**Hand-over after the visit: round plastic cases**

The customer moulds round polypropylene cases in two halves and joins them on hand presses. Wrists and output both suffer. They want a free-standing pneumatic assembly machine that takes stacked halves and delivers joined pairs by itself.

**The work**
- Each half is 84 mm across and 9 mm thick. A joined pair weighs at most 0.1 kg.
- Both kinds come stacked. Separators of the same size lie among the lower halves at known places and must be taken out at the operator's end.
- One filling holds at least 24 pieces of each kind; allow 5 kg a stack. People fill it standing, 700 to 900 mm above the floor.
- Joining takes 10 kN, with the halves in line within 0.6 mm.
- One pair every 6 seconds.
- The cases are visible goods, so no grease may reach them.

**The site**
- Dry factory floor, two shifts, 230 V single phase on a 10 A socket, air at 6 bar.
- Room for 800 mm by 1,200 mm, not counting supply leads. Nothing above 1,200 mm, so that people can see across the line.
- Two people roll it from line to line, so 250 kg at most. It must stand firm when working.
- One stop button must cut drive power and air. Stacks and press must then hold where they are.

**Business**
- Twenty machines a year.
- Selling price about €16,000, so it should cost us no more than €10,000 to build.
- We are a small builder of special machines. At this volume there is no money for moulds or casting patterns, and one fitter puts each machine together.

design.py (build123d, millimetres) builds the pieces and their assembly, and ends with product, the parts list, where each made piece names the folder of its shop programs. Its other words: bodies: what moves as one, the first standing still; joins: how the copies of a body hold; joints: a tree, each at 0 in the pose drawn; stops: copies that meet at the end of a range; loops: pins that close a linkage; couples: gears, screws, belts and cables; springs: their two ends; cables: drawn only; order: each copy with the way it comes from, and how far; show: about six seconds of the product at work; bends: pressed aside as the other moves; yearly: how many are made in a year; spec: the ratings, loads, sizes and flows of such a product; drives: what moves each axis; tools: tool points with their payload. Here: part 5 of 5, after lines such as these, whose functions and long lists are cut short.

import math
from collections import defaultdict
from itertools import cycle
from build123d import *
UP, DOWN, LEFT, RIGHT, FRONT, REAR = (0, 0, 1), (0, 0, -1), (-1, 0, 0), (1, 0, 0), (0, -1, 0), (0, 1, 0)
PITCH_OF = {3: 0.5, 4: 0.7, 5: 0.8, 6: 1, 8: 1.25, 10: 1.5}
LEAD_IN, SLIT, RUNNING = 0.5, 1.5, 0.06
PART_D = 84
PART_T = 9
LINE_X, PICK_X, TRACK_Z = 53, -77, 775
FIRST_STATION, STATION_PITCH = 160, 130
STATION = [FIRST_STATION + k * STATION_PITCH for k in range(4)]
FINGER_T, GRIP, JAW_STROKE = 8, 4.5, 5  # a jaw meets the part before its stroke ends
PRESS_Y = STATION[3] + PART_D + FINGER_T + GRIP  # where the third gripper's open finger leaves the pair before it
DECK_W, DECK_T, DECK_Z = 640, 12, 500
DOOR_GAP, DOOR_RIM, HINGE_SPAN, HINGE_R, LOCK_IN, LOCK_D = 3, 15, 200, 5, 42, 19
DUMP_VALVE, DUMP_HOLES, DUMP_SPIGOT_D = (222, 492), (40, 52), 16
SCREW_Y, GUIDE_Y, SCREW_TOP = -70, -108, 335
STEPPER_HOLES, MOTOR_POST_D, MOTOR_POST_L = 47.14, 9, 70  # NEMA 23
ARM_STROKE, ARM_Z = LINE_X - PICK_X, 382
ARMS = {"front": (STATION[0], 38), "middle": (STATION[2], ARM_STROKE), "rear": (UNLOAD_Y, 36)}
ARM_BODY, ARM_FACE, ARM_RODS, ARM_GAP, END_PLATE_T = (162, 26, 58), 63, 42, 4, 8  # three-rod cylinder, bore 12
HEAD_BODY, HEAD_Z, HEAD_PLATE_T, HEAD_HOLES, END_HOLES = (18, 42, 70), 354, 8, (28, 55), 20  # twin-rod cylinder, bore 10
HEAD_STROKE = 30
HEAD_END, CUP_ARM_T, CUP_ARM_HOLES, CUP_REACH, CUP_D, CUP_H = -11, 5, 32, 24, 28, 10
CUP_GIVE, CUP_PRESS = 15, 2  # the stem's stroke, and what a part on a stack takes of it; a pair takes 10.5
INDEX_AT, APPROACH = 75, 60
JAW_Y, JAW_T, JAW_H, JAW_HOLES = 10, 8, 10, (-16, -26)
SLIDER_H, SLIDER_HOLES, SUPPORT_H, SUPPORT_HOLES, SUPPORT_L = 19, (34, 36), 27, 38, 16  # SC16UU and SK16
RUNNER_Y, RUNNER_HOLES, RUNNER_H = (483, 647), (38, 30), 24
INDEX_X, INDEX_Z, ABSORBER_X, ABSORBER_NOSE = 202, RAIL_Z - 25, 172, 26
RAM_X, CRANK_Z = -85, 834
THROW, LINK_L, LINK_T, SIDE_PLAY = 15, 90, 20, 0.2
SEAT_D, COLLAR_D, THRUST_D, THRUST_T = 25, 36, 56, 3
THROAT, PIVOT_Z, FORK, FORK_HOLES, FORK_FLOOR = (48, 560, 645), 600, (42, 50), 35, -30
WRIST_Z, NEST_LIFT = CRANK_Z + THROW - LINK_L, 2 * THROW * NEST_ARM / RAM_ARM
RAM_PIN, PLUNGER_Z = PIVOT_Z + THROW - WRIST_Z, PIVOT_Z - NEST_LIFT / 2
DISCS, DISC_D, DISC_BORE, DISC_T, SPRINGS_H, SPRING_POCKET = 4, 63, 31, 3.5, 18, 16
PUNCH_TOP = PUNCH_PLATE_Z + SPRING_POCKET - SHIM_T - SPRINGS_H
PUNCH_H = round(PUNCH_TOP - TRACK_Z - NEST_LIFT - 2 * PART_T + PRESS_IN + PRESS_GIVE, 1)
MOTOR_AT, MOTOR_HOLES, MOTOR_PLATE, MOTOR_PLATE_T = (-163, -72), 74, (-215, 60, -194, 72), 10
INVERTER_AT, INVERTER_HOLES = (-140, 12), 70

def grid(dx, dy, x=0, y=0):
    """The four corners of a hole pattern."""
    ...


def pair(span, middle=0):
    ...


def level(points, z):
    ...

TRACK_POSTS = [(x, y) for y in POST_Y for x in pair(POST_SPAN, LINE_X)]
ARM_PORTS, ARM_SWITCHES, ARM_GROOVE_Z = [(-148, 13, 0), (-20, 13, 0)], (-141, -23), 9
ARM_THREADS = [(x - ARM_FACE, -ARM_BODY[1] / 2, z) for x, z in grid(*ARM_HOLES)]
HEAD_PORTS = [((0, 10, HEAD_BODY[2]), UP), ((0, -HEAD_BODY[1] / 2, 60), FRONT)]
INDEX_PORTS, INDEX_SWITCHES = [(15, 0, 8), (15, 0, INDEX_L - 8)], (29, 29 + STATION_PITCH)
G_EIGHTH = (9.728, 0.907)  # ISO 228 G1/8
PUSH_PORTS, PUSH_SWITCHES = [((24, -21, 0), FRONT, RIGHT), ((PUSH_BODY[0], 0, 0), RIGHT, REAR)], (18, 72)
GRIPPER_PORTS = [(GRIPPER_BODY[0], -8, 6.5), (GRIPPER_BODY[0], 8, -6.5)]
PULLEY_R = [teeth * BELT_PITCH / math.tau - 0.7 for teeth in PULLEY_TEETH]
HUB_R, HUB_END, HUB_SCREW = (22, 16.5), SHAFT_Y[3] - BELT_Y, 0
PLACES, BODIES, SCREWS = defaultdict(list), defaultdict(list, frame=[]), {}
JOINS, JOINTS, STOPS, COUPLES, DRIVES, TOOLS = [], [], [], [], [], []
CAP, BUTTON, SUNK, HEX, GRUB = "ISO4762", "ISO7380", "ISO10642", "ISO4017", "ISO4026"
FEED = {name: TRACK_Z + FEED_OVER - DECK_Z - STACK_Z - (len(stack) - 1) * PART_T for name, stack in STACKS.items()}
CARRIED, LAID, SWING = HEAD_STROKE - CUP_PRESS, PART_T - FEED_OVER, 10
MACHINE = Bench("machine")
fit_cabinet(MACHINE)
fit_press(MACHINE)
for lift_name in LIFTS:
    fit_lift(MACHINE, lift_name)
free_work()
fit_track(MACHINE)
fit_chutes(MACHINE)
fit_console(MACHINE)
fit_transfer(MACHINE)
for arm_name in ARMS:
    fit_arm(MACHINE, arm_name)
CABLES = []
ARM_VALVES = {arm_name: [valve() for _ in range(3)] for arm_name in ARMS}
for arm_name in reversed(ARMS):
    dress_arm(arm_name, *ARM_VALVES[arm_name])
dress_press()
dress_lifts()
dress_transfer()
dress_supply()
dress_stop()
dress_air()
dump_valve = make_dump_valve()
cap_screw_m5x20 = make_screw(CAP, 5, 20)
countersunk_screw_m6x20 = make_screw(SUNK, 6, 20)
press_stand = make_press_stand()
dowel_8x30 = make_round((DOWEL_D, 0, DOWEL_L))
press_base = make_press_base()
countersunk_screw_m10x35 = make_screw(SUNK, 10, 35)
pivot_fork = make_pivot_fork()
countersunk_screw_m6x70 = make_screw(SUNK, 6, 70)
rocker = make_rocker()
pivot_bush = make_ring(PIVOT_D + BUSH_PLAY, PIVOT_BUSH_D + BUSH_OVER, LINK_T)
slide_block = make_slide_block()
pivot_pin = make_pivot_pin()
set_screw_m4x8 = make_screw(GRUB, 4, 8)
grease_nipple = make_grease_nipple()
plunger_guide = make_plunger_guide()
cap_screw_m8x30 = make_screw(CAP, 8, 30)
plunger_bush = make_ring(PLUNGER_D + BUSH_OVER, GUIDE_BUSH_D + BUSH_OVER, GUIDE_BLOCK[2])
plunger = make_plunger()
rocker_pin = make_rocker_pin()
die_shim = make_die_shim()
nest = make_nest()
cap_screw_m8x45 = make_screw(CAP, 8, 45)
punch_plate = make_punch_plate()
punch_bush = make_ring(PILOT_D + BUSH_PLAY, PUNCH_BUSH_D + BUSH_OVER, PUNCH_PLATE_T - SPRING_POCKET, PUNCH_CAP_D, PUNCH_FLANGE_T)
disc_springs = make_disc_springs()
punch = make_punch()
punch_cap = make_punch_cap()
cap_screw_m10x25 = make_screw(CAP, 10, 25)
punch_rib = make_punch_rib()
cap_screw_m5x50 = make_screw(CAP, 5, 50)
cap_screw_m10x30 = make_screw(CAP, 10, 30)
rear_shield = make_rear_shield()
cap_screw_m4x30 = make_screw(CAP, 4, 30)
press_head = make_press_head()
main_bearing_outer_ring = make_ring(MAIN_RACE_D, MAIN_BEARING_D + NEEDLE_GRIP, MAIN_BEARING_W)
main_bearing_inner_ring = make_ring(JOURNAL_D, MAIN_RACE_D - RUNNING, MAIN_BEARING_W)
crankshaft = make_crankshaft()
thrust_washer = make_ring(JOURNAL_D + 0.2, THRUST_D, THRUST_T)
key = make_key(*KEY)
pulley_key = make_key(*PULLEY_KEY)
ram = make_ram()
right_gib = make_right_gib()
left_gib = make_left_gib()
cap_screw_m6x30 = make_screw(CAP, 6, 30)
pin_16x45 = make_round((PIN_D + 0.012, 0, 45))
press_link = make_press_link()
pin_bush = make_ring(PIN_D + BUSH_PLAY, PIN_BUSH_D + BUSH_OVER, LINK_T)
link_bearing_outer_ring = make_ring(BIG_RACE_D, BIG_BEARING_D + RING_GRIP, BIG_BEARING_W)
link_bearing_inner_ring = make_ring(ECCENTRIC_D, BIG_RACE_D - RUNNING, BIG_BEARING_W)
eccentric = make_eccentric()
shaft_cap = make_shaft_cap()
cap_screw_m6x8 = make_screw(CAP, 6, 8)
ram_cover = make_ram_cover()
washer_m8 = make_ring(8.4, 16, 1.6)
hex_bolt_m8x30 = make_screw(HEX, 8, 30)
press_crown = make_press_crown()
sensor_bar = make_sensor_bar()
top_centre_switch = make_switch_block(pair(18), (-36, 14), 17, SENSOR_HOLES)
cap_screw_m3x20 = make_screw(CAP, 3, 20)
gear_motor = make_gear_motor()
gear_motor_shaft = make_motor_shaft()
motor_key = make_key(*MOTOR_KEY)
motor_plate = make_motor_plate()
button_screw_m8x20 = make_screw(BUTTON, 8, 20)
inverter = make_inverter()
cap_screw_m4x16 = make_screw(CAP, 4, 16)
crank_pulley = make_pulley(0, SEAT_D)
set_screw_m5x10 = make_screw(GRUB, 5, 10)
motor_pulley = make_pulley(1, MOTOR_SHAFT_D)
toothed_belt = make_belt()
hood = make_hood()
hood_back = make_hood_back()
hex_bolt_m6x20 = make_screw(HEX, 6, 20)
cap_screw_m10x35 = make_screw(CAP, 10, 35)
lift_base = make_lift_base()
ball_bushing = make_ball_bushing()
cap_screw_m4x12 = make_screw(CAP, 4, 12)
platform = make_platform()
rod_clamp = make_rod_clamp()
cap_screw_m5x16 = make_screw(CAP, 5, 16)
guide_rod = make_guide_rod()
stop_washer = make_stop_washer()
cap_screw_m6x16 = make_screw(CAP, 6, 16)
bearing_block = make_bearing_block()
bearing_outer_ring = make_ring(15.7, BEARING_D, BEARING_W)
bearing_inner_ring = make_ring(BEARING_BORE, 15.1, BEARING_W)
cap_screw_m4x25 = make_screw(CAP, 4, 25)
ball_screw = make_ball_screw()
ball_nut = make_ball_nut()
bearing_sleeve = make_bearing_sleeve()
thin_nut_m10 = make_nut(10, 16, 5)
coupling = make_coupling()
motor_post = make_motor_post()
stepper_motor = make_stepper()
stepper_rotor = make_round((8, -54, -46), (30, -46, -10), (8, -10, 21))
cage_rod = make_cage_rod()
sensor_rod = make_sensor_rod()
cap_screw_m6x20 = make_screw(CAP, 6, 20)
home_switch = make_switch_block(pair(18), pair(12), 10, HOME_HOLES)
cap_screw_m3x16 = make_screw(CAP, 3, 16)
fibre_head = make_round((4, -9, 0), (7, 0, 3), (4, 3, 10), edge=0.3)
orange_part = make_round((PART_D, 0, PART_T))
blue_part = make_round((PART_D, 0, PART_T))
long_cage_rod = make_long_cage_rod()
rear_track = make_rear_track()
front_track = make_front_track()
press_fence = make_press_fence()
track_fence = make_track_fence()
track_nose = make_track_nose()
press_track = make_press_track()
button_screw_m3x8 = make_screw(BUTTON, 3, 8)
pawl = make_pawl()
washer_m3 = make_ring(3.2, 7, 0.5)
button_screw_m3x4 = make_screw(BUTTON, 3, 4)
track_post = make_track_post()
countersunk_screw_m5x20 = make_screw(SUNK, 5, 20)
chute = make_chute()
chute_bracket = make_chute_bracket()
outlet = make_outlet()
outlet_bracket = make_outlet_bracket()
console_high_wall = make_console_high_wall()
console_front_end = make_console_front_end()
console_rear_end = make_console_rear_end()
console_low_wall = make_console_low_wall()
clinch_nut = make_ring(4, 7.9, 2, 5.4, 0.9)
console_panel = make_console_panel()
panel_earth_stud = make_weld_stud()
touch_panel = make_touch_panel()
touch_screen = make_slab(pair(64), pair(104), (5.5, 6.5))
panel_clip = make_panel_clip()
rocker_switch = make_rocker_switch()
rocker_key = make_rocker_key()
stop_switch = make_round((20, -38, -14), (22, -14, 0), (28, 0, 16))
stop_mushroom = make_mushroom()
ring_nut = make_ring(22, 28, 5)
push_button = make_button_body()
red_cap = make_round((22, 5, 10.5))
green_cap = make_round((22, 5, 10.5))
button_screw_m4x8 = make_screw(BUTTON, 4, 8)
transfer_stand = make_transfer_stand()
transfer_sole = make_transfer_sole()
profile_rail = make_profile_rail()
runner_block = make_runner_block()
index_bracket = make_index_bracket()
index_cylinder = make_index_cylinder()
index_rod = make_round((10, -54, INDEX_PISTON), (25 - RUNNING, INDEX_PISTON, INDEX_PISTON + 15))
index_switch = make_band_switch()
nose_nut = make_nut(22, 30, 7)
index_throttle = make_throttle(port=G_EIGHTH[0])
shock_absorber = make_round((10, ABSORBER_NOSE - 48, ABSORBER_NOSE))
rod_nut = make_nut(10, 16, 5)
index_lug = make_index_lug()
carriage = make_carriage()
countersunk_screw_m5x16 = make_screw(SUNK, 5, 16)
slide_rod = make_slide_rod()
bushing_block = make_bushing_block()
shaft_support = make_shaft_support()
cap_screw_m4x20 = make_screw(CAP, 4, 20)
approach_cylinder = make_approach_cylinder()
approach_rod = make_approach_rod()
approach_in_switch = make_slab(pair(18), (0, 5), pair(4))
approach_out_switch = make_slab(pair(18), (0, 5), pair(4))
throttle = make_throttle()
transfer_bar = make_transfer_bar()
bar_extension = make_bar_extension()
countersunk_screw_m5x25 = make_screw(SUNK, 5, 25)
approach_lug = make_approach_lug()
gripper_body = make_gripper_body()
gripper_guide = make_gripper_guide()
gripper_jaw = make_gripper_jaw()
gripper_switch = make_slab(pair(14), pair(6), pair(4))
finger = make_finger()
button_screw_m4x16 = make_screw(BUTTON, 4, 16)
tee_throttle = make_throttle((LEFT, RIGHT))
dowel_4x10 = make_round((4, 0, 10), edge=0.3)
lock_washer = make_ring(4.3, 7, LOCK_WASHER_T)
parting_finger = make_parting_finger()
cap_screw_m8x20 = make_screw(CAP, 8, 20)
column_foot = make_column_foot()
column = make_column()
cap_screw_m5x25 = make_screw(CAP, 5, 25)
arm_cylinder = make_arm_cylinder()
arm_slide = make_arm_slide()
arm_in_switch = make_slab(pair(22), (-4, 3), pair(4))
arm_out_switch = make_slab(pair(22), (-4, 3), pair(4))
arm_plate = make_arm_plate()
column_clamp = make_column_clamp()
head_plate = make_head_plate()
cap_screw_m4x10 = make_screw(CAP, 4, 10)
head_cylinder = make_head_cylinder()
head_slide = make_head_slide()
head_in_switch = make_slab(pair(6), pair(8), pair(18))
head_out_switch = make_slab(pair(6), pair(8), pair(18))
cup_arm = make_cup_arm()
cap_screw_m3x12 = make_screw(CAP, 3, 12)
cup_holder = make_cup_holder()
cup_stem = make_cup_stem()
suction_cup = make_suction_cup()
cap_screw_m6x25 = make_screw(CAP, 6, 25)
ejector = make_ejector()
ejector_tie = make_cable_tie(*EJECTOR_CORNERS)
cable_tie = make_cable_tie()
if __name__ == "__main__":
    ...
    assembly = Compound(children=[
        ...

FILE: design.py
        *[place * dump_valve for place in PLACES["Dump valve"]],  # Dump valve
        *[place * cap_screw_m5x20 for place in PLACES["Cap screw M5x20"]],  # Cap screw M5x20
        *[place * countersunk_screw_m6x20 for place in PLACES["Countersunk screw M6x20"]],  # Countersunk screw M6x20
        *[place * press_stand for place in PLACES["Press stand"]],  # Press stand
        *[place * dowel_8x30 for place in PLACES["Dowel 8x30"]],  # Dowel 8x30
        *[place * press_base for place in PLACES["Press base"]],  # Press base
        *[place * countersunk_screw_m10x35 for place in PLACES["Countersunk screw M10x35"]],  # Countersunk screw M10x35
        *[place * pivot_fork for place in PLACES["Pivot fork"]],  # Pivot fork
        *[place * countersunk_screw_m6x70 for place in PLACES["Countersunk screw M6x70"]],  # Countersunk screw M6x70
        *[place * rocker for place in PLACES["Rocker"]],  # Rocker
        *[place * pivot_bush for place in PLACES["Pivot bush"]],  # Pivot bush
        *[place * slide_block for place in PLACES["Slide block"]],  # Slide block
        *[place * pivot_pin for place in PLACES["Pivot pin"]],  # Pivot pin
        *[place * set_screw_m4x8 for place in PLACES["Set screw M4x8"]],  # Set screw M4x8
        *[place * grease_nipple for place in PLACES["Grease nipple"]],  # Grease nipple
        *[place * plunger_guide for place in PLACES["Plunger guide"]],  # Plunger guide
        *[place * cap_screw_m8x30 for place in PLACES["Cap screw M8x30"]],  # Cap screw M8x30
        *[place * plunger_bush for place in PLACES["Plunger bush"]],  # Plunger bush
        *[place * plunger for place in PLACES["Plunger"]],  # Plunger
        *[place * rocker_pin for place in PLACES["Rocker pin"]],  # Rocker pin
        *[place * die_shim for place in PLACES["Die shim"]],  # Die shim
        *[place * nest for place in PLACES["Nest"]],  # Nest
        *[place * cap_screw_m8x45 for place in PLACES["Cap screw M8x45"]],  # Cap screw M8x45
        *[place * punch_plate for place in PLACES["Punch plate"]],  # Punch plate
        *[place * punch_bush for place in PLACES["Punch bush"]],  # Punch bush
        *[place * disc_springs for place in PLACES["Disc springs"]],  # Disc springs
        *[place * punch for place in PLACES["Punch"]],  # Punch
        *[place * punch_cap for place in PLACES["Punch cap"]],  # Punch cap
        *[place * cap_screw_m10x25 for place in PLACES["Cap screw M10x25"]],  # Cap screw M10x25
        *[place * punch_rib for place in PLACES["Punch rib"]],  # Punch rib
        *[place * cap_screw_m5x50 for place in PLACES["Cap screw M5x50"]],  # Cap screw M5x50
        *[place * cap_screw_m10x30 for place in PLACES["Cap screw M10x30"]],  # Cap screw M10x30
        *[place * rear_shield for place in PLACES["Rear shield"]],  # Rear shield
        *[place * cap_screw_m4x30 for place in PLACES["Cap screw M4x30"]],  # Cap screw M4x30
        *[place * press_head for place in PLACES["Press head"]],  # Press head
        *[place * main_bearing_outer_ring for place in PLACES["Main bearing outer ring"]],  # Main bearing outer ring
        *[place * main_bearing_inner_ring for place in PLACES["Main bearing inner ring"]],  # Main bearing inner ring
        *[place * crankshaft for place in PLACES["Crankshaft"]],  # Crankshaft
        *[place * thrust_washer for place in PLACES["Thrust washer"]],  # Thrust washer
        *[place * key for place in PLACES["Key"]],  # Key
        *[place * pulley_key for place in PLACES["Pulley key"]],  # Pulley key
        *[place * ram for place in PLACES["Ram"]],  # Ram
        *[place * right_gib for place in PLACES["Right gib"]],  # Right gib
        *[place * left_gib for place in PLACES["Left gib"]],  # Left gib
        *[place * cap_screw_m6x30 for place in PLACES["Cap screw M6x30"]],  # Cap screw M6x30
        *[place * pin_16x45 for place in PLACES["Pin 16x45"]],  # Pin 16x45
        *[place * press_link for place in PLACES["Press link"]],  # Press link
        *[place * pin_bush for place in PLACES["Pin bush"]],  # Pin bush
        *[place * link_bearing_outer_ring for place in PLACES["Link bearing outer ring"]],  # Link bearing outer ring
        *[place * link_bearing_inner_ring for place in PLACES["Link bearing inner ring"]],  # Link bearing inner ring
        *[place * eccentric for place in PLACES["Eccentric"]],  # Eccentric
        *[place * shaft_cap for place in PLACES["Shaft cap"]],  # Shaft cap
        *[place * cap_screw_m6x8 for place in PLACES["Cap screw M6x8"]],  # Cap screw M6x8
        *[place * ram_cover for place in PLACES["Ram cover"]],  # Ram cover
        *[place * washer_m8 for place in PLACES["Washer M8"]],  # Washer M8
        *[place * hex_bolt_m8x30 for place in PLACES["Hex bolt M8x30"]],  # Hex bolt M8x30
        *[place * press_crown for place in PLACES["Press crown"]],  # Press crown
        *[place * sensor_bar for place in PLACES["Sensor bar"]],  # Sensor bar
        *[place * top_centre_switch for place in PLACES["Top centre switch"]],  # Top centre switch
        *[place * cap_screw_m3x20 for place in PLACES["Cap screw M3x20"]],  # Cap screw M3x20
        *[place * gear_motor for place in PLACES["Gear motor"]],  # Gear motor
        *[place * gear_motor_shaft for place in PLACES["Gear motor shaft"]],  # Gear motor shaft
        *[place * motor_key for place in PLACES["Motor key"]],  # Motor key
        *[place * motor_plate for place in PLACES["Motor plate"]],  # Motor plate
        *[place * button_screw_m8x20 for place in PLACES["Button screw M8x20"]],  # Button screw M8x20
        *[place * inverter for place in PLACES["Inverter"]],  # Inverter
        *[place * cap_screw_m4x16 for place in PLACES["Cap screw M4x16"]],  # Cap screw M4x16
        *[place * crank_pulley for place in PLACES["Crank pulley"]],  # Crank pulley
        *[place * set_screw_m5x10 for place in PLACES["Set screw M5x10"]],  # Set screw M5x10
        *[place * motor_pulley for place in PLACES["Motor pulley"]],  # Motor pulley
        *[place * toothed_belt for place in PLACES["Toothed belt"]],  # Toothed belt
        *[place * hood for place in PLACES["Hood"]],  # Hood
        *[place * hood_back for place in PLACES["Hood back"]],  # Hood back
        *[place * hex_bolt_m6x20 for place in PLACES["Hex bolt M6x20"]],  # Hex bolt M6x20
        *[place * cap_screw_m10x35 for place in PLACES["Cap screw M10x35"]],  # Cap screw M10x35
        *[place * lift_base for place in PLACES["Lift base"]],  # Lift base
        *[place * ball_bushing for place in PLACES["Ball bushing"]],  # Ball bushing
        *[place * cap_screw_m4x12 for place in PLACES["Cap screw M4x12"]],  # Cap screw M4x12
        *[place * platform for place in PLACES["Platform"]],  # Platform
        *[place * rod_clamp for place in PLACES["Rod clamp"]],  # Rod clamp
        *[place * cap_screw_m5x16 for place in PLACES["Cap screw M5x16"]],  # Cap screw M5x16
        *[place * guide_rod for place in PLACES["Guide rod"]],  # Guide rod
        *[place * stop_washer for place in PLACES["Stop washer"]],  # Stop washer
        *[place * cap_screw_m6x16 for place in PLACES["Cap screw M6x16"]],  # Cap screw M6x16
        *[place * bearing_block for place in PLACES["Bearing block"]],  # Bearing block
        *[place * bearing_outer_ring for place in PLACES["Bearing outer ring"]],  # Bearing outer ring
        *[place * bearing_inner_ring for place in PLACES["Bearing inner ring"]],  # Bearing inner ring
        *[place * cap_screw_m4x25 for place in PLACES["Cap screw M4x25"]],  # Cap screw M4x25
        *[place * ball_screw for place in PLACES["Ball screw"]],  # Ball screw
        *[place * ball_nut for place in PLACES["Ball nut"]],  # Ball nut
        *[place * bearing_sleeve for place in PLACES["Bearing sleeve"]],  # Bearing sleeve
        *[place * thin_nut_m10 for place in PLACES["Thin nut M10"]],  # Thin nut M10
        *[place * coupling for place in PLACES["Coupling"]],  # Coupling
        *[place * motor_post for place in PLACES["Motor post"]],  # Motor post
        *[place * stepper_motor for place in PLACES["Stepper motor"]],  # Stepper motor
        *[place * stepper_rotor for place in PLACES["Stepper rotor"]],  # Stepper rotor
        *[place * cage_rod for place in PLACES["Cage rod"]],  # Cage rod
        *[place * sensor_rod for place in PLACES["Sensor rod"]],  # Sensor rod
        *[place * cap_screw_m6x20 for place in PLACES["Cap screw M6x20"]],  # Cap screw M6x20
        *[place * home_switch for place in PLACES["Home switch"]],  # Home switch
        *[place * cap_screw_m3x16 for place in PLACES["Cap screw M3x16"]],  # Cap screw M3x16
        *[place * fibre_head for place in PLACES["Fibre head"]],  # Fibre head
        *[place * orange_part for place in PLACES["Orange part"]],  # Orange part
        *[place * blue_part for place in PLACES["Blue part"]],  # Blue part
        *[place * long_cage_rod for place in PLACES["Long cage rod"]],  # Long cage rod
        *[place * rear_track for place in PLACES["Rear track"]],  # Rear track
        *[place * front_track for place in PLACES["Front track"]],  # Front track
        *[place * press_fence for place in PLACES["Press fence"]],  # Press fence
        *[place * track_fence for place in PLACES["Track fence"]],  # Track fence
        *[place * track_nose for place in PLACES["Track nose"]],  # Track nose
        *[place * press_track for place in PLACES["Press track"]],  # Press track
        *[place * button_screw_m3x8 for place in PLACES["Button screw M3x8"]],  # Button screw M3x8
        *[place * pawl for place in PLACES["Pawl"]],  # Pawl
        *[place * washer_m3 for place in PLACES["Washer M3"]],  # Washer M3
        *[place * button_screw_m3x4 for place in PLACES["Button screw M3x4"]],  # Button screw M3x4
        *[place * track_post for place in PLACES["Track post"]],  # Track post
        *[place * countersunk_screw_m5x20 for place in PLACES["Countersunk screw M5x20"]],  # Countersunk screw M5x20
        *[place * chute for place in PLACES["Chute"]],  # Chute
        *[place * chute_bracket for place in PLACES["Chute bracket"]],  # Chute bracket
        *[place * outlet for place in PLACES["Outlet"]],  # Outlet
        *[place * outlet_bracket for place in PLACES["Outlet bracket"]],  # Outlet bracket
        *[place * console_high_wall for place in PLACES["Console high wall"]],  # Console high wall
        *[place * console_front_end for place in PLACES["Console front end"]],  # Console front end
        *[place * console_rear_end for place in PLACES["Console rear end"]],  # Console rear end
        *[place * console_low_wall for place in PLACES["Console low wall"]],  # Console low wall
        *[place * clinch_nut for place in PLACES["Clinch nut"]],  # Clinch nut
        *[place * console_panel for place in PLACES["Console panel"]],  # Console panel
        *[place * panel_earth_stud for place in PLACES["Panel earth stud"]],  # Panel earth stud
        *[place * touch_panel for place in PLACES["Touch panel"]],  # Touch panel
        *[place * touch_screen for place in PLACES["Touch screen"]],  # Touch screen
        *[place * panel_clip for place in PLACES["Panel clip"]],  # Panel clip
        *[place * rocker_switch for place in PLACES["Rocker switch"]],  # Rocker switch
        *[place * rocker_key for place in PLACES["Rocker key"]],  # Rocker key
        *[place * stop_switch for place in PLACES["Stop switch"]],  # Stop switch
        *[place * stop_mushroom for place in PLACES["Stop mushroom"]],  # Stop mushroom
        *[place * ring_nut for place in PLACES["Ring nut"]],  # Ring nut
        *[place * push_button for place in PLACES["Push button"]],  # Push button
        *[place * red_cap for place in PLACES["Red cap"]],  # Red cap
        *[place * green_cap for place in PLACES["Green cap"]],  # Green cap
        *[place * button_screw_m4x8 for place in PLACES["Button screw M4x8"]],  # Button screw M4x8
        *[place * transfer_stand for place in PLACES["Transfer stand"]],  # Transfer stand
        *[place * transfer_sole for place in PLACES["Transfer sole"]],  # Transfer sole
        *[place * profile_rail for place in PLACES["Profile rail"]],  # Profile rail
        *[place * runner_block for place in PLACES["Runner block"]],  # Runner block
        *[place * index_bracket for place in PLACES["Index bracket"]],  # Index bracket
        *[place * index_cylinder for place in PLACES["Index cylinder"]],  # Index cylinder
        *[place * index_rod for place in PLACES["Index rod"]],  # Index rod
        *[place * index_switch for place in PLACES["Index switch"]],  # Index switch
        *[place * nose_nut for place in PLACES["Nose nut"]],  # Nose nut
        *[place * index_throttle for place in PLACES["Index throttle"]],  # Index throttle
        *[place * shock_absorber for place in PLACES["Shock absorber"]],  # Shock absorber
        *[place * rod_nut for place in PLACES["Rod nut"]],  # Rod nut
        *[place * index_lug for place in PLACES["Index lug"]],  # Index lug
        *[place * carriage for place in PLACES["Carriage"]],  # Carriage
        *[place * countersunk_screw_m5x16 for place in PLACES["Countersunk screw M5x16"]],  # Countersunk screw M5x16
        *[place * slide_rod for place in PLACES["Slide rod"]],  # Slide rod
        *[place * bushing_block for place in PLACES["Bushing block"]],  # Bushing block
        *[place * shaft_support for place in PLACES["Shaft support"]],  # Shaft support
        *[place * cap_screw_m4x20 for place in PLACES["Cap screw M4x20"]],  # Cap screw M4x20
        *[place * approach_cylinder for place in PLACES["Approach cylinder"]],  # Approach cylinder
        *[place * approach_rod for place in PLACES["Approach rod"]],  # Approach rod
        *[place * approach_in_switch for place in PLACES["Approach in switch"]],  # Approach in switch
        *[place * approach_out_switch for place in PLACES["Approach out switch"]],  # Approach out switch
        *[place * throttle for place in PLACES["Throttle"]],  # Throttle
        *[place * transfer_bar for place in PLACES["Transfer bar"]],  # Transfer bar
        *[place * bar_extension for place in PLACES["Bar extension"]],  # Bar extension
        *[place * countersunk_screw_m5x25 for place in PLACES["Countersunk screw M5x25"]],  # Countersunk screw M5x25
        *[place * approach_lug for place in PLACES["Approach lug"]],  # Approach lug
        *[place * gripper_body for place in PLACES["Gripper body"]],  # Gripper body
        *[place * gripper_guide for place in PLACES["Gripper guide"]],  # Gripper guide
        *[place * gripper_jaw for place in PLACES["Gripper jaw"]],  # Gripper jaw
        *[place * gripper_switch for place in PLACES["Gripper switch"]],  # Gripper switch
        *[place * finger for place in PLACES["Finger"]],  # Finger
        *[place * button_screw_m4x16 for place in PLACES["Button screw M4x16"]],  # Button screw M4x16
        *[place * tee_throttle for place in PLACES["Tee throttle"]],  # Tee throttle
        *[place * dowel_4x10 for place in PLACES["Dowel 4x10"]],  # Dowel 4x10
        *[place * lock_washer for place in PLACES["Lock washer"]],  # Lock washer
        *[place * parting_finger for place in PLACES["Parting finger"]],  # Parting finger
        *[place * cap_screw_m8x20 for place in PLACES["Cap screw M8x20"]],  # Cap screw M8x20
        *[place * column_foot for place in PLACES["Column foot"]],  # Column foot
        *[place * column for place in PLACES["Column"]],  # Column
        *[place * cap_screw_m5x25 for place in PLACES["Cap screw M5x25"]],  # Cap screw M5x25
        *[place * arm_cylinder for place in PLACES["Arm cylinder"]],  # Arm cylinder
        *[place * arm_slide for place in PLACES["Arm slide"]],  # Arm slide
        *[place * arm_in_switch for place in PLACES["Arm in switch"]],  # Arm in switch
        *[place * arm_out_switch for place in PLACES["Arm out switch"]],  # Arm out switch
        *[place * arm_plate for place in PLACES["Arm plate"]],  # Arm plate
        *[place * column_clamp for place in PLACES["Column clamp"]],  # Column clamp
        *[place * head_plate for place in PLACES["Head plate"]],  # Head plate
        *[place * cap_screw_m4x10 for place in PLACES["Cap screw M4x10"]],  # Cap screw M4x10
        *[place * head_cylinder for place in PLACES["Head cylinder"]],  # Head cylinder
        *[place * head_slide for place in PLACES["Head slide"]],  # Head slide
        *[place * head_in_switch for place in PLACES["Head in switch"]],  # Head in switch
        *[place * head_out_switch for place in PLACES["Head out switch"]],  # Head out switch
        *[place * cup_arm for place in PLACES["Cup arm"]],  # Cup arm
        *[place * cap_screw_m3x12 for place in PLACES["Cap screw M3x12"]],  # Cap screw M3x12
        *[place * cup_holder for place in PLACES["Cup holder"]],  # Cup holder
        *[place * cup_stem for place in PLACES["Cup stem"]],  # Cup stem
        *[place * suction_cup for place in PLACES["Suction cup"]],  # Suction cup
        *[place * cap_screw_m6x25 for place in PLACES["Cap screw M6x25"]],  # Cap screw M6x25
        *[place * ejector for place in PLACES["Ejector"]],  # Ejector
        *[place * ejector_tie for place in PLACES["Ejector tie"]],  # Ejector tie
        *[place * cable_tie for place in PLACES["Cable tie"]],  # Cable tie
    ])


def threads(d, pitch, points, way, depth, male=False):
    return [{"male": male, "d": d, "pitch": pitch, "from": list(p), "to": list(Vector(p) + Vector(way) * depth)} for p in points]


def made(material, finish, *names):
    return {name: {"folder": name.lower().replace(" ", "_"), "material": material, "finish": finish} for name in names}


def bought(what, *parts, **more):
    """The parts (name, finish, grams, threads) of one bought unit."""
    return {name: {"bought": what, "finish": finish, "grams": grams, **({"threads": sum(tapped_holes, [])} if tapped_holes else {}), **more} for name, finish, grams, *tapped_holes in parts}


CREAM, ALLOY, STEEL, STAINLESS, BLACKED, BLACK, WHITE, GREY = "#e2e0d3 paint", "aluminium", "steel", "stainless steel", "blackened steel", "black plastic", "white plastic", "grey plastic"
ORIGIN = [(0, 0, 0)]
PIECES = {
    **made("mild steel S235", CREAM, "Corner post", "Cross tube", "Side tube", "Post cap", "Caster pad", "Door strike"),
    **made("steel DC01", CREAM, "Front panel", "Rear panel", "Side panel", "Floor panel", "Door"),
    **made("aluminium 5052-H32", ALLOY, "Gear plate"),
    **made("mild steel S235", "chrome", "Deck", "Punch plate"),
    **made("structural steel S355", "zinc steel", "Press stand", "Punch rib"),
    **made("mild steel S235", BLACKED, "Transfer sole"),
    **made("aluminium 6061-T6", "#26282b paint", "Motor plate"),
    **made("mild steel S235", "#9c8a14 paint", "Press head"),
    **made("mild steel S235", "#4f8a7c paint", "Press crown"),
    **made("cast iron", "#9c8a14 paint", "Left gib", "Right gib"),
    **made("cast iron", "#12705a paint", "Ram", "Ram cover"),
    **made("steel C45", BLACKED, "Press link", "Pivot fork"),
    **made("alloy steel 42CrMo4", BLACKED, "Eccentric", "Rocker"),
    **made("alloy steel 42CrMo4", STEEL, "Crankshaft", "Plunger"),
    **made("phosphor bronze", "bronze", "Slide block"),
    **made("tool steel O1", STEEL, "Nest", "Punch"),
    **made("hardened shaft steel", "chrome", "Column", "Guide rod", "Slide rod"),
    **made("hardened shaft steel", STEEL, "Rocker pin", "Pivot pin"),
    **made("alloy steel 42CrMo4", "chrome", "Cage rod", "Long cage rod", "Sensor rod"),
    **made("stainless steel 303", STAINLESS, "Track post", "Motor post", "Stop washer", "Bearing sleeve", "Shaft cap", "Punch cap"),
    **made("stainless steel 304", STAINLESS, "Track fence", "Press fence", "Sensor bar", "Hood", "Hood back", "Chute", "Chute bracket", "Outlet", "Outlet bracket", "Die shim",
           "Console front end", "Console rear end", "Console high wall", "Console low wall", "Console panel"),
    **made("aluminium 6061-T6", ALLOY, "Lift base", "Platform", "Rod clamp", "Bearing block", "Column foot", "Column clamp", "Arm plate", "Head plate", "Cup arm",
           "Front track", "Track nose", "Press track", "Rear track", "Transfer stand", "Index bracket", "Index lug", "Carriage", "Transfer bar", "Bar extension", "Approach lug",
           "Finger", "Parting finger", "Press base", "Plunger guide"),
    "Pawl": {"folder": "pawl", "material": "stainless spring steel 301", "finish": STAINLESS, "flexible": True},
    **made("acetal (POM)", WHITE, "Rear shield"),
    **{name: {"bought": f"{standard} M{size}x{length}", "finish": BLACKED if standard in (CAP, GRUB) or (standard, size) == (SUNK, 6) else STAINLESS} for name, (standard, size, length) in SCREWS.items()},
    "Nut M5": {"bought": "ISO4032 M5"}, "Thin nut M10": {"bought": "ISO4035 M10x1"}, "Rod nut": {"bought": "ISO4035 M10x1.25"}, "Washer M8": {"bought": "ISO7089 M8"},
    "Washer M3": {"bought": "ISO7089 M3"}, "Dowel 4x10": {"bought": "ISO2338 4x10"},
    **bought("hardened dowel pin DIN 6325 16 m6 x 45", ("Pin 16x45", STEEL, 71)),
    **bought("hardened dowel pin DIN 6325 8 m6 x 30", ("Dowel 8x30", STEEL, 12)),
    **bought("serrated safety washer 4.3 x 7 x 0.5", ("Lock washer", BLACKED, 0.1)),
    **bought("parallel key DIN 6885 A 5x5x25", ("Motor key", STEEL, 5)),
    **bought("cylinder mounting nut M22x1.5", ("Nose nut", "zinc steel", 20, threads(22, 1.5, ORIGIN, UP, 7))),
    **bought("weld stud ISO 13918 PT M5x8, steel", ("Earth stud", STEEL, 1.5, threads(5, 0.8, ORIGIN, UP, 7, True)), material="mild steel S235"),
    **bought("weld stud ISO 13918 PT M5x8, A2", ("Panel earth stud", STAINLESS, 1.5, threads(5, 0.8, ORIGIN, UP, 7, True)), material="stainless steel 304"),
    **bought("blanking plug for push-in fittings, tube 4", ("Blanking plug", BLACK, 0.5)),
    "Standoff": {"bought": "STANDOFF M4x10"}, "Clinch nut": {"bought": "CLINCH M4"}, "Cable gland": {"bought": "GLAND M16", "finish": WHITE},
    "Bearing inner ring": {"bought": "BEARING 6000"}, "Bearing outer ring": {"bought": "BEARING 6000"},
    **bought("gland lock nut M16x1.5", ("Gland nut", WHITE, 2, threads(16, 1.5, ORIGIN, UP, 5))),
    **bought("open grommet 26 x 22", ("Grommet", "black rubber", 4), material="rubber"),
    **bought("parallel key DIN 6885 A 8x7x20", ("Key", STEEL, 8)),
    **bought("parallel key DIN 6885 A 8x7x32", ("Pulley key", STEEL, 13)),
    **bought("sealed needle roller bearing NA4906-2RS, 30x47x17, C0 28 kN", ("Main bearing outer ring", STEEL, 70), ("Main bearing inner ring", STEEL, 34)),
    **bought("sealed ball bearing 6814-2RS, 70x90x10, C0 12 kN", ("Link bearing outer ring", STEEL, 85), ("Link bearing inner ring", STEEL, 55)),
    **bought("bronze thrust washer 30x56x3, graphite plugged", ("Thrust washer", "bronze", 42)),
    **bought("flanged bronze bush 30x36x12, graphite plugged", ("Punch bush", "bronze", 50)),
    **bought("bronze bush 25x30x20, graphite plugged", ("Pivot bush", "bronze", 35)),
    **bought("bronze bush 16x20x20, graphite plugged", ("Pin bush", "bronze", 19)),
    **bought("bronze bush 40x46x50, graphite plugged", ("Plunger bush", "bronze", 170)),
    **bought("four disc springs DIN 2093 A 63 (63x31x3.5), in series", ("Disc springs", BLACKED, 260), material="spring steel"),
    **bought("grease nipple DIN 71412 A M6x1", ("Grease nipple", "zinc steel", 3, threads(6, 1, ORIGIN, DOWN, 5, True))),
    **bought("levelling caster, plate 73, wheel 50, 250 kg", ("Caster flange", "white paint", 250), ("Caster body", "white paint", 450), ("Caster wheel", BLACK, 70), ("Caster foot", BLACK, 130)),
    **bought("weld-on lift-off hinge 60 mm", ("Hinge pin leaf", CREAM, 70), ("Hinge eye leaf", CREAM, 60), material="mild steel S235"),
    **bought("key-locked wing-handle cam lock 19 mm with spring detent", ("Lock barrel", "chrome", 25, threads(LOCK_D, 1, ORIGIN, UP, 16, True)), ("Lock core", "chrome", 55), ("Lock cam", "zinc steel", 9)),
    **bought("cam lock nut M19x1", ("Lock nut", "zinc steel", 6, threads(LOCK_D, 1, ORIGIN, UP, 4))),
    **bought("DIN rail 35 x 7.5 x 360", ("DIN rail", "zinc steel", 125)),
    **bought("slotted wiring duct 40 x 40 x 396", ("Cross duct", GREY, 130), material="PVC"),
    **bought("slotted wiring duct 40 x 40 x 750, broken out to the right", ("Left duct", GREY, 240), material="PVC"),
    **bought("slotted wiring duct 40 x 40 x 750, broken out to the left", ("Right duct", GREY, 240), material="PVC"),
    **bought("terminal blocks L, N and three PE with rail clip", ("Mains terminals", GREY, 60)),
    **bought("circuit breaker 2-pole C10 230 V with rail clip", ("Breaker", WHITE, 220)),
    **bought("contactor 4-pole 9 A with mirror contact, coil 24 V, with rail clip", ("Contactor", GREY, 350)),
    **bought("two-channel safety relay 24 V, monitored reset, five safety contacts and a signal contact, with rail clip", ("Safety relay", "yellow plastic", 250)),
    **bought("power supply 230 V to 24 V 150 W with rail clip", ("Power supply", ALLOY, 600)),
    **bought("PLC 24 V, 40 inputs, 24 transistor outputs with a supply of their own, with rail clip", ("PLC", GREY, 800)),
    **bought("two-channel fibre amplifier 24 V with rail clip", ("Fibre amplifier", BLACK, 70)),
    **bought("stepper driver DM542 24 V 4.2 A", ("Stepper driver", BLACK, 280)),
    **bought("manifold with twelve 5/2 solenoid valves 4V110, 24 V 2.5 W, and silencers", ("Valve manifold", ALLOY, 2200)),
    **bought("filter regulator G1/4 with lockable shut-off, gauge and wall bracket", ("Filter regulator", GREY, 450)),
    **bought("soft-start dump valve G1/4 24 V with pressure switch, without manual override", ("Dump valve", "dark grey paint", 420, threads(5, 0.8, level(grid(*DUMP_HOLES), 0), DOWN, 12))),
    **bought("ball screw SFU1204 x 380 with machined end", ("Ball screw", STEEL, 290, threads(10, 1, [(0, 0, -18)], DOWN, 14, True)), ("Ball nut", STEEL, 120)),
    **bought("flanged linear ball bushing LMKP12LUU", ("Ball bushing", STEEL, 105)),
    **bought("flexible clamp coupling 25 x 30, bores 8 and 8", ("Coupling", ALLOY, 32)),
    **bought("stepper motor NEMA 23, 1.2 N m, 2.8 A, with 24 V holding brake", ("Stepper motor", "black paint", 850), ("Stepper rotor", STEEL, 220)),
    **bought("all-metal inductive home switch 24 V, range 4 mm", ("Home switch", "dark grey plastic", 12)),
    **bought("diffuse fibre sensor head M4", ("Fibre head", STAINLESS, 2, threads(4, 0.7, ORIGIN, DOWN, 9, True))),
    **bought("workpiece 84 x 9", ("Blue part", "#1673f0 plastic", 45), material="PP", prop=True),
    **bought("mating workpiece 84 x 9", ("Orange part", "#a34a1c plastic", 45), material="PP", prop=True),
    **bought("three-rod guided air cylinder 12 x 130 with two reed switches",
             ("Arm cylinder", ALLOY, 520, threads(4, 0.7, ARM_THREADS, REAR, 11), threads(5, 0.8, ARM_PORTS, FRONT, 6)),
             ("Arm slide", "chrome", 210, threads(4, 0.7, [(END_PLATE_T, 0, z) for z in pair(END_HOLES)], LEFT, END_PLATE_T)), ("Arm in switch", BLACK, 2), ("Arm out switch", BLACK, 2)),
    **bought("twin-rod air cylinder 10 x 30 with two reed switches",
             ("Head cylinder", ALLOY, 110, *(threads(5, 0.8, [at], -Vector(way), 6) for at, way in HEAD_PORTS)),
             ("Head slide", BLACKED, 50, threads(3, 0.5, [(0, y, HEAD_END) for y in pair(CUP_ARM_HOLES)], UP, 9)),
             ("Head in switch", "#e8283c plastic", 2), ("Head out switch", "#e8283c plastic", 2)),
    **bought("meter-out throttle elbow M5, tube 4", ("Throttle", BLACK, 8, threads(5, 0.8, ORIGIN, DOWN, 4, True))),
    **bought("meter-out throttle elbow G1/8, tube 4", ("Index throttle", BLACK, 17, threads(*G_EIGHTH, ORIGIN, DOWN, 4, True))),
    **bought("meter-out throttle tee M5, tube 4", ("Tee throttle", BLACK, 10, threads(5, 0.8, ORIGIN, DOWN, 4, True))),
    **bought("sprung cup stem M8x1 with 15 mm of give, 1 to 3 N, tube 4", ("Cup holder", "nickel", 9, threads(8, 1, [(0, 0, HEAD_END)], DOWN, CUP_ARM_T, True)), ("Cup stem", "nickel", 7)),
    **bought("silicone suction cup 28 for a 6 mm barb", ("Suction cup", WHITE, 3), material="silicone"),
    **bought("vacuum ejector with filter and silencer, tube 4", ("Ejector", WHITE, 80)),
    **bought("nylon cable tie 3.6 x 150", ("Cable tie", WHITE, 1), material="PA6", flexible=True),
    **bought("nylon cable tie 3.6 x 200", ("Ejector tie", WHITE, 1), material="PA6", flexible=True),
    **bought("linear guide HGR15 x 400 with two flanged blocks", ("Profile rail", STEEL, 580), ("Runner block", STEEL, 170, threads(5, 0.8, level(grid(*RUNNER_HOLES), RUNNER_H), DOWN, 9))),
    **bought("shaft support SK16", ("Shaft support", ALLOY, 45, threads(4, 0.7, [(0, SLIT / 2, 12)], REAR, 11.75))),
    **bought("linear ball bushing block SC16UU", ("Bushing block", ALLOY, 200, threads(5, 0.8, level(grid(*SLIDER_HOLES), SLIDER_H), DOWN, 12))),
    **bought("round air cylinder ISO 6432, 25 x 140, long rod thread, with two reed switches",
             ("Index cylinder", ALLOY, 260, threads(22, 1.5, ORIGIN, DOWN, 20, True), threads(*G_EIGHTH, INDEX_PORTS, LEFT, 6)),
             ("Index rod", "chrome", 150, threads(10, 1.25, [(0, 0, -23)], DOWN, 31, True)), ("Index switch", BLACK, 10)),
    **bought("shock absorber M10x1, 8 mm, 4 J, with stop collar", ("Shock absorber", BLACKED, 25, threads(10, 1, [(0, 0, ABSORBER_NOSE)], DOWN, 48, True))),

    **bought("block air cylinder 20 x 60 with two reed switches", ("Approach cylinder", ALLOY, 210, *(threads(5, 0.8, [at], -Vector(way), 5) for at, way, _ in PUSH_PORTS)),
             ("Approach rod", "chrome", 45, threads(5, 0.8, ORIGIN, UP, 12)), ("Approach in switch", BLACK, 1), ("Approach out switch", BLACK, 1)),
    **bought("parallel gripper air cylinder HFZ20 with reed switch", ("Gripper body", ALLOY, 150, threads(5, 0.8, GRIPPER_PORTS, LEFT, 6)), ("Gripper guide", STEEL, 60),
             ("Gripper jaw", STEEL, 16, threads(4, 0.7, [(x, -JAW_T / 2, 0) for x in JAW_HOLES], REAR, JAW_T)), ("Gripper switch", BLACK, 1)),
    **bought("brake gear motor 230 V 250 W 1400 rpm with gearbox 25:1 for 50 N m", ("Gear motor", "#26282b paint", 5200, threads(8, 1.25, level(grid(MOTOR_HOLES, MOTOR_HOLES), 0), DOWN, 14)),
             ("Gear motor shaft", STEEL, 240)),
    **bought("inverter 230 V 400 W with safe torque off, which also drops its brake output", ("Inverter", "#1c1e28 plastic", 450, threads(4, 0.7, [(x, 0, 0) for x in pair(INVERTER_HOLES)], FRONT, 9))),
    **bought("timing pulley HTD 44-8M-20, bore 25, keyed", ("Crank pulley", ALLOY, 650, threads(5, 0.8, [(PULLEY_R[0], 0, HUB_SCREW)], LEFT, PULLEY_R[0] - SEAT_D / 2))),
    **bought("steel timing pulley HTD 22-8M-20, bore 15, keyed", ("Motor pulley", STEEL, 450, threads(5, 0.8, [(PULLEY_R[1], 0, HUB_SCREW)], LEFT, PULLEY_R[1] - 7.5))),
    **bought("high-torque timing belt HTD 624-8M-20, aramid cord", ("Toothed belt", "black rubber", 70), material="rubber"),
    **bought("inductive block switch 24 V, range 4 mm at its end face", ("Top centre switch", "#ff5a28 plastic", 25)),
    **bought("panel mounting clip with jack screw", ("Panel clip", "zinc steel", 4)),
    **bought("ring terminal M5, 2.5 mm2", ("Earth lug", "brass", 1)),
    **bought("touch panel 5 inch 24 V 5 W", ("Touch panel", BLACK, 280), ("Touch screen", "#78838a plastic", 30)),
    **bought("lit rocker switch KCD4, 2-pole 230 V 16 A", ("Rocker switch", BLACK, 14), ("Rocker key", "#ff2a1a plastic", 2)),
    **bought("emergency stop 22 mm, two break contacts", ("Stop switch", "#f5a312 plastic", 40, threads(22, 1, ORIGIN, DOWN, 14, True)), ("Stop mushroom", "#dc2432 plastic", 10)),
    **bought("push button 22 mm 24 V, two contacts", ("Push button", "chrome", 35, threads(22, 1, ORIGIN, DOWN, 14, True)), ("Red cap", "#9c1f30 plastic", 2), ("Green cap", "#0c7a48 plastic", 2)),
    **bought("ring nut M22x1", ("Ring nut", BLACK, 3, threads(22, 1, ORIGIN, UP, 5))),
}
for stud, size, length in (("Motor post", 5, 8), ("Track post", 8, 11)):
    PIECES[stud]["threads"] = threads(size, PITCH_OF[size], [(0, 0, -2)], DOWN, length - 2, True)
PIECES["Lift base"]["threads"] = threads(5, 0.8, level(grid(STEPPER_HOLES, STEPPER_HOLES, 0, SCREW_Y), 0), UP, 9.5)
PIECES["Deck"]["threads"] = threads(8, 1.25, level(TRACK_POSTS, DECK_T), DOWN, DECK_T)

BAR_FRONT, BAR_REAR = -INDEX_AT, STATION_PITCH - INDEX_AT


def arms_at(**strokes):
    return {f"{name} arm": stroke - ARMS[name][1] for name, stroke in strokes.items()}


def heads_at(drop, **gives):
    return {f"{name} {joint}": at for name, give in gives.items() for joint, at in (("head", drop), ("cup", give))}


def jaws_at(shut):
    return {joint["name"]: shut for joint in JOINTS if joint["name"].endswith("jaw")}


def beat(seconds, *moves, **how):
    return {"move": {joint: at for move in moves for joint, at in move.items()}, "seconds": seconds, **how}


def lifts_at(over):
    return {name: feed + over for name, feed in FEED.items()}


def pair_at(y, lift=0):
    return {"lower part": y - STATION[0], "upper part.slide": y - STATION[2], **lifts_at(LAID + lift)}


def walk(*strokes, settled=None):
    """The bar goes in, grips, indexes, lets go and withdraws."""
    return [beat(0.2, {"approach": APPROACH}), beat(0.1, jaws_at(GRIP)), *strokes, beat(0.1, jaws_at(0), settled or {}), beat(0.2, {"approach": 0})]


def press_at(angle, lift):
    return {"press crank": angle, **pair_at(PRESS_Y, lift), "punch": max(0, TRACK_Z + lift + 2 * PART_T - PUNCH_TOP + PUNCH_H)}


product = {
    "name": "Pneumatic assembly machine",
    "yearly": 20,
    "pieces": PIECES,
    "bodies": BODIES,
    "joins": JOINS,
    "joints": JOINTS,
    "stops": STOPS,
    "couples": COUPLES,
    "loops": [{"between": ["press link", "ram"], "at": [RAM_X, PRESS_Y, WRIST_Z], "axis": REAR},
              {"between": ["ram block", "ram"], "at": [RAM_X, PRESS_Y, PIVOT_Z + THROW], "axis": REAR},
              {"between": ["nest block", "nest"], "at": [LINE_X, PRESS_Y, PLUNGER_Z], "axis": REAR}],
    "drives": DRIVES,
    "tools": TOOLS,
    "springs": [{"copy": "Disc springs-1", "from": ["frame", [LINE_X, PRESS_Y, PUNCH_TOP + SPRINGS_H]], "to": ["punch", [LINE_X, PRESS_Y, PUNCH_TOP]]}],
    "bends": [[f"Pawl-{k + 1}", *BODIES["lower part"]] for k in range(len(PLACES["Pawl"]))],
    # 230 V 4 A: cord, gland, terminals, C10 breaker, rocker switch; from there the 24 V supply and, through both contactors in series, the inverter,
    #   which feeds the press motor (1.4 A) and its brake. Gear plate, frame, door, deck and console panel each have an earth wire and stud;
    #   inverter and motor are earthed by their cables.
    # 24 V 6.3 A, 5.2 A drawn: supply to PLC, touch panel, fibre amplifier and safety relay; through both contactors to the two stepper drivers
    #   (2.8 A a phase, 1 A drawn) and to the common of the PLC's outputs.
    # PLC outputs: twelve valves, step and direction for two drivers, two lift brakes, inverter run.
    # PLC inputs: 20 reed switches, two home switches, two stack fibres, top centre, air pressure, start and stop buttons, the safety relay's state.
    # Stop: both contacts of the mushroom go to the safety relay. It drops both contactors, the dump valve and the inverter's safe torque off, and tells the PLC;
    #   with the outputs' common gone, all three spring brakes fall in and the run signal ends. The green button's second contact resets it,
    #   through the mirror contacts of both contactors, so a welded one bars the restart; a second press starts the cycle.
    # Air, 6 bar: hose, shut-off and filter regulator outside on the rear panel, dump valve, manifold; two tubes to each cylinder (the grippers share a pair),
    #   one to each ejector and on to its cup.
    "cables": CABLES,
    "order": MACHINE.steps,
    # The PLC lowers a head over the track, and strokes the press, only with the jaws open and the bar withdrawn.
    "show": [beat(1, FEED, {"reject.slide": FEED["front lift"], "index": BAR_FRONT}, arms_at(front=ARM_STROKE, middle=0, rear=0)),
             beat(0.15, heads_at(HEAD_STROKE, front=CUP_PRESS, middle=CUP_PRESS)),
             beat(0.15, heads_at(0, front=0, middle=0), {"reject.slide": FEED["front lift"] + CARRIED, "second lift": FEED["second lift"] + CARRIED}),
             beat(0.35, arms_at(front=0), {"reject.turn": SWING}),
             beat(0.2, {"reject.slide": 0, "front lift": FEED["front lift"] + PART_T}),
             *walk(beat(0.35, {"index": BAR_REAR, "lower part": STATION_PITCH}), settled={"front lift": FEED["front lift"] + LAID}),
             beat(0.25, {"index": BAR_FRONT}),
             *walk(beat(0.35, {"index": BAR_REAR, "lower part": 2 * STATION_PITCH, "upper part.turn": SWING}, arms_at(middle=ARM_STROKE, rear=ARM_STROKE))),
             beat(0.2, heads_at(HEAD_STROKE, middle=CUP_PRESS + LAID, rear=0), pair_at(STATION[2])),
             beat(0.25, heads_at(0, middle=0, rear=0), {"index": BAR_FRONT}),
             *walk(beat(0.35, {"index": BAR_REAR}, pair_at(STATION[3]), arms_at(middle=0, rear=0))),
             beat(0.25, {"index": BAR_FRONT}),
             *walk(beat(0.1, {"index": BAR_REAR - PART_D - FINGER_T}, steady=True), beat(0.25, {"index": BAR_REAR}, pair_at(PRESS_Y - GRIP), steady=True), settled=pair_at(PRESS_Y)),
             beat(0.5, press_at(135, NEST_LIFT), steady=True),
             beat(0.35, press_at(225, NEST_LIFT), steady=True),
             beat(0.5, press_at(360, 0), steady=True)],
    "spec": {"grams": 180000,
             "volts": 230, "watts": 550,
             "loads": [{"on": "Punch-1", "newtons": 10000, "way": UP}, {"on": "Platform-1", "newtons": 50, "way": DOWN}]},
}
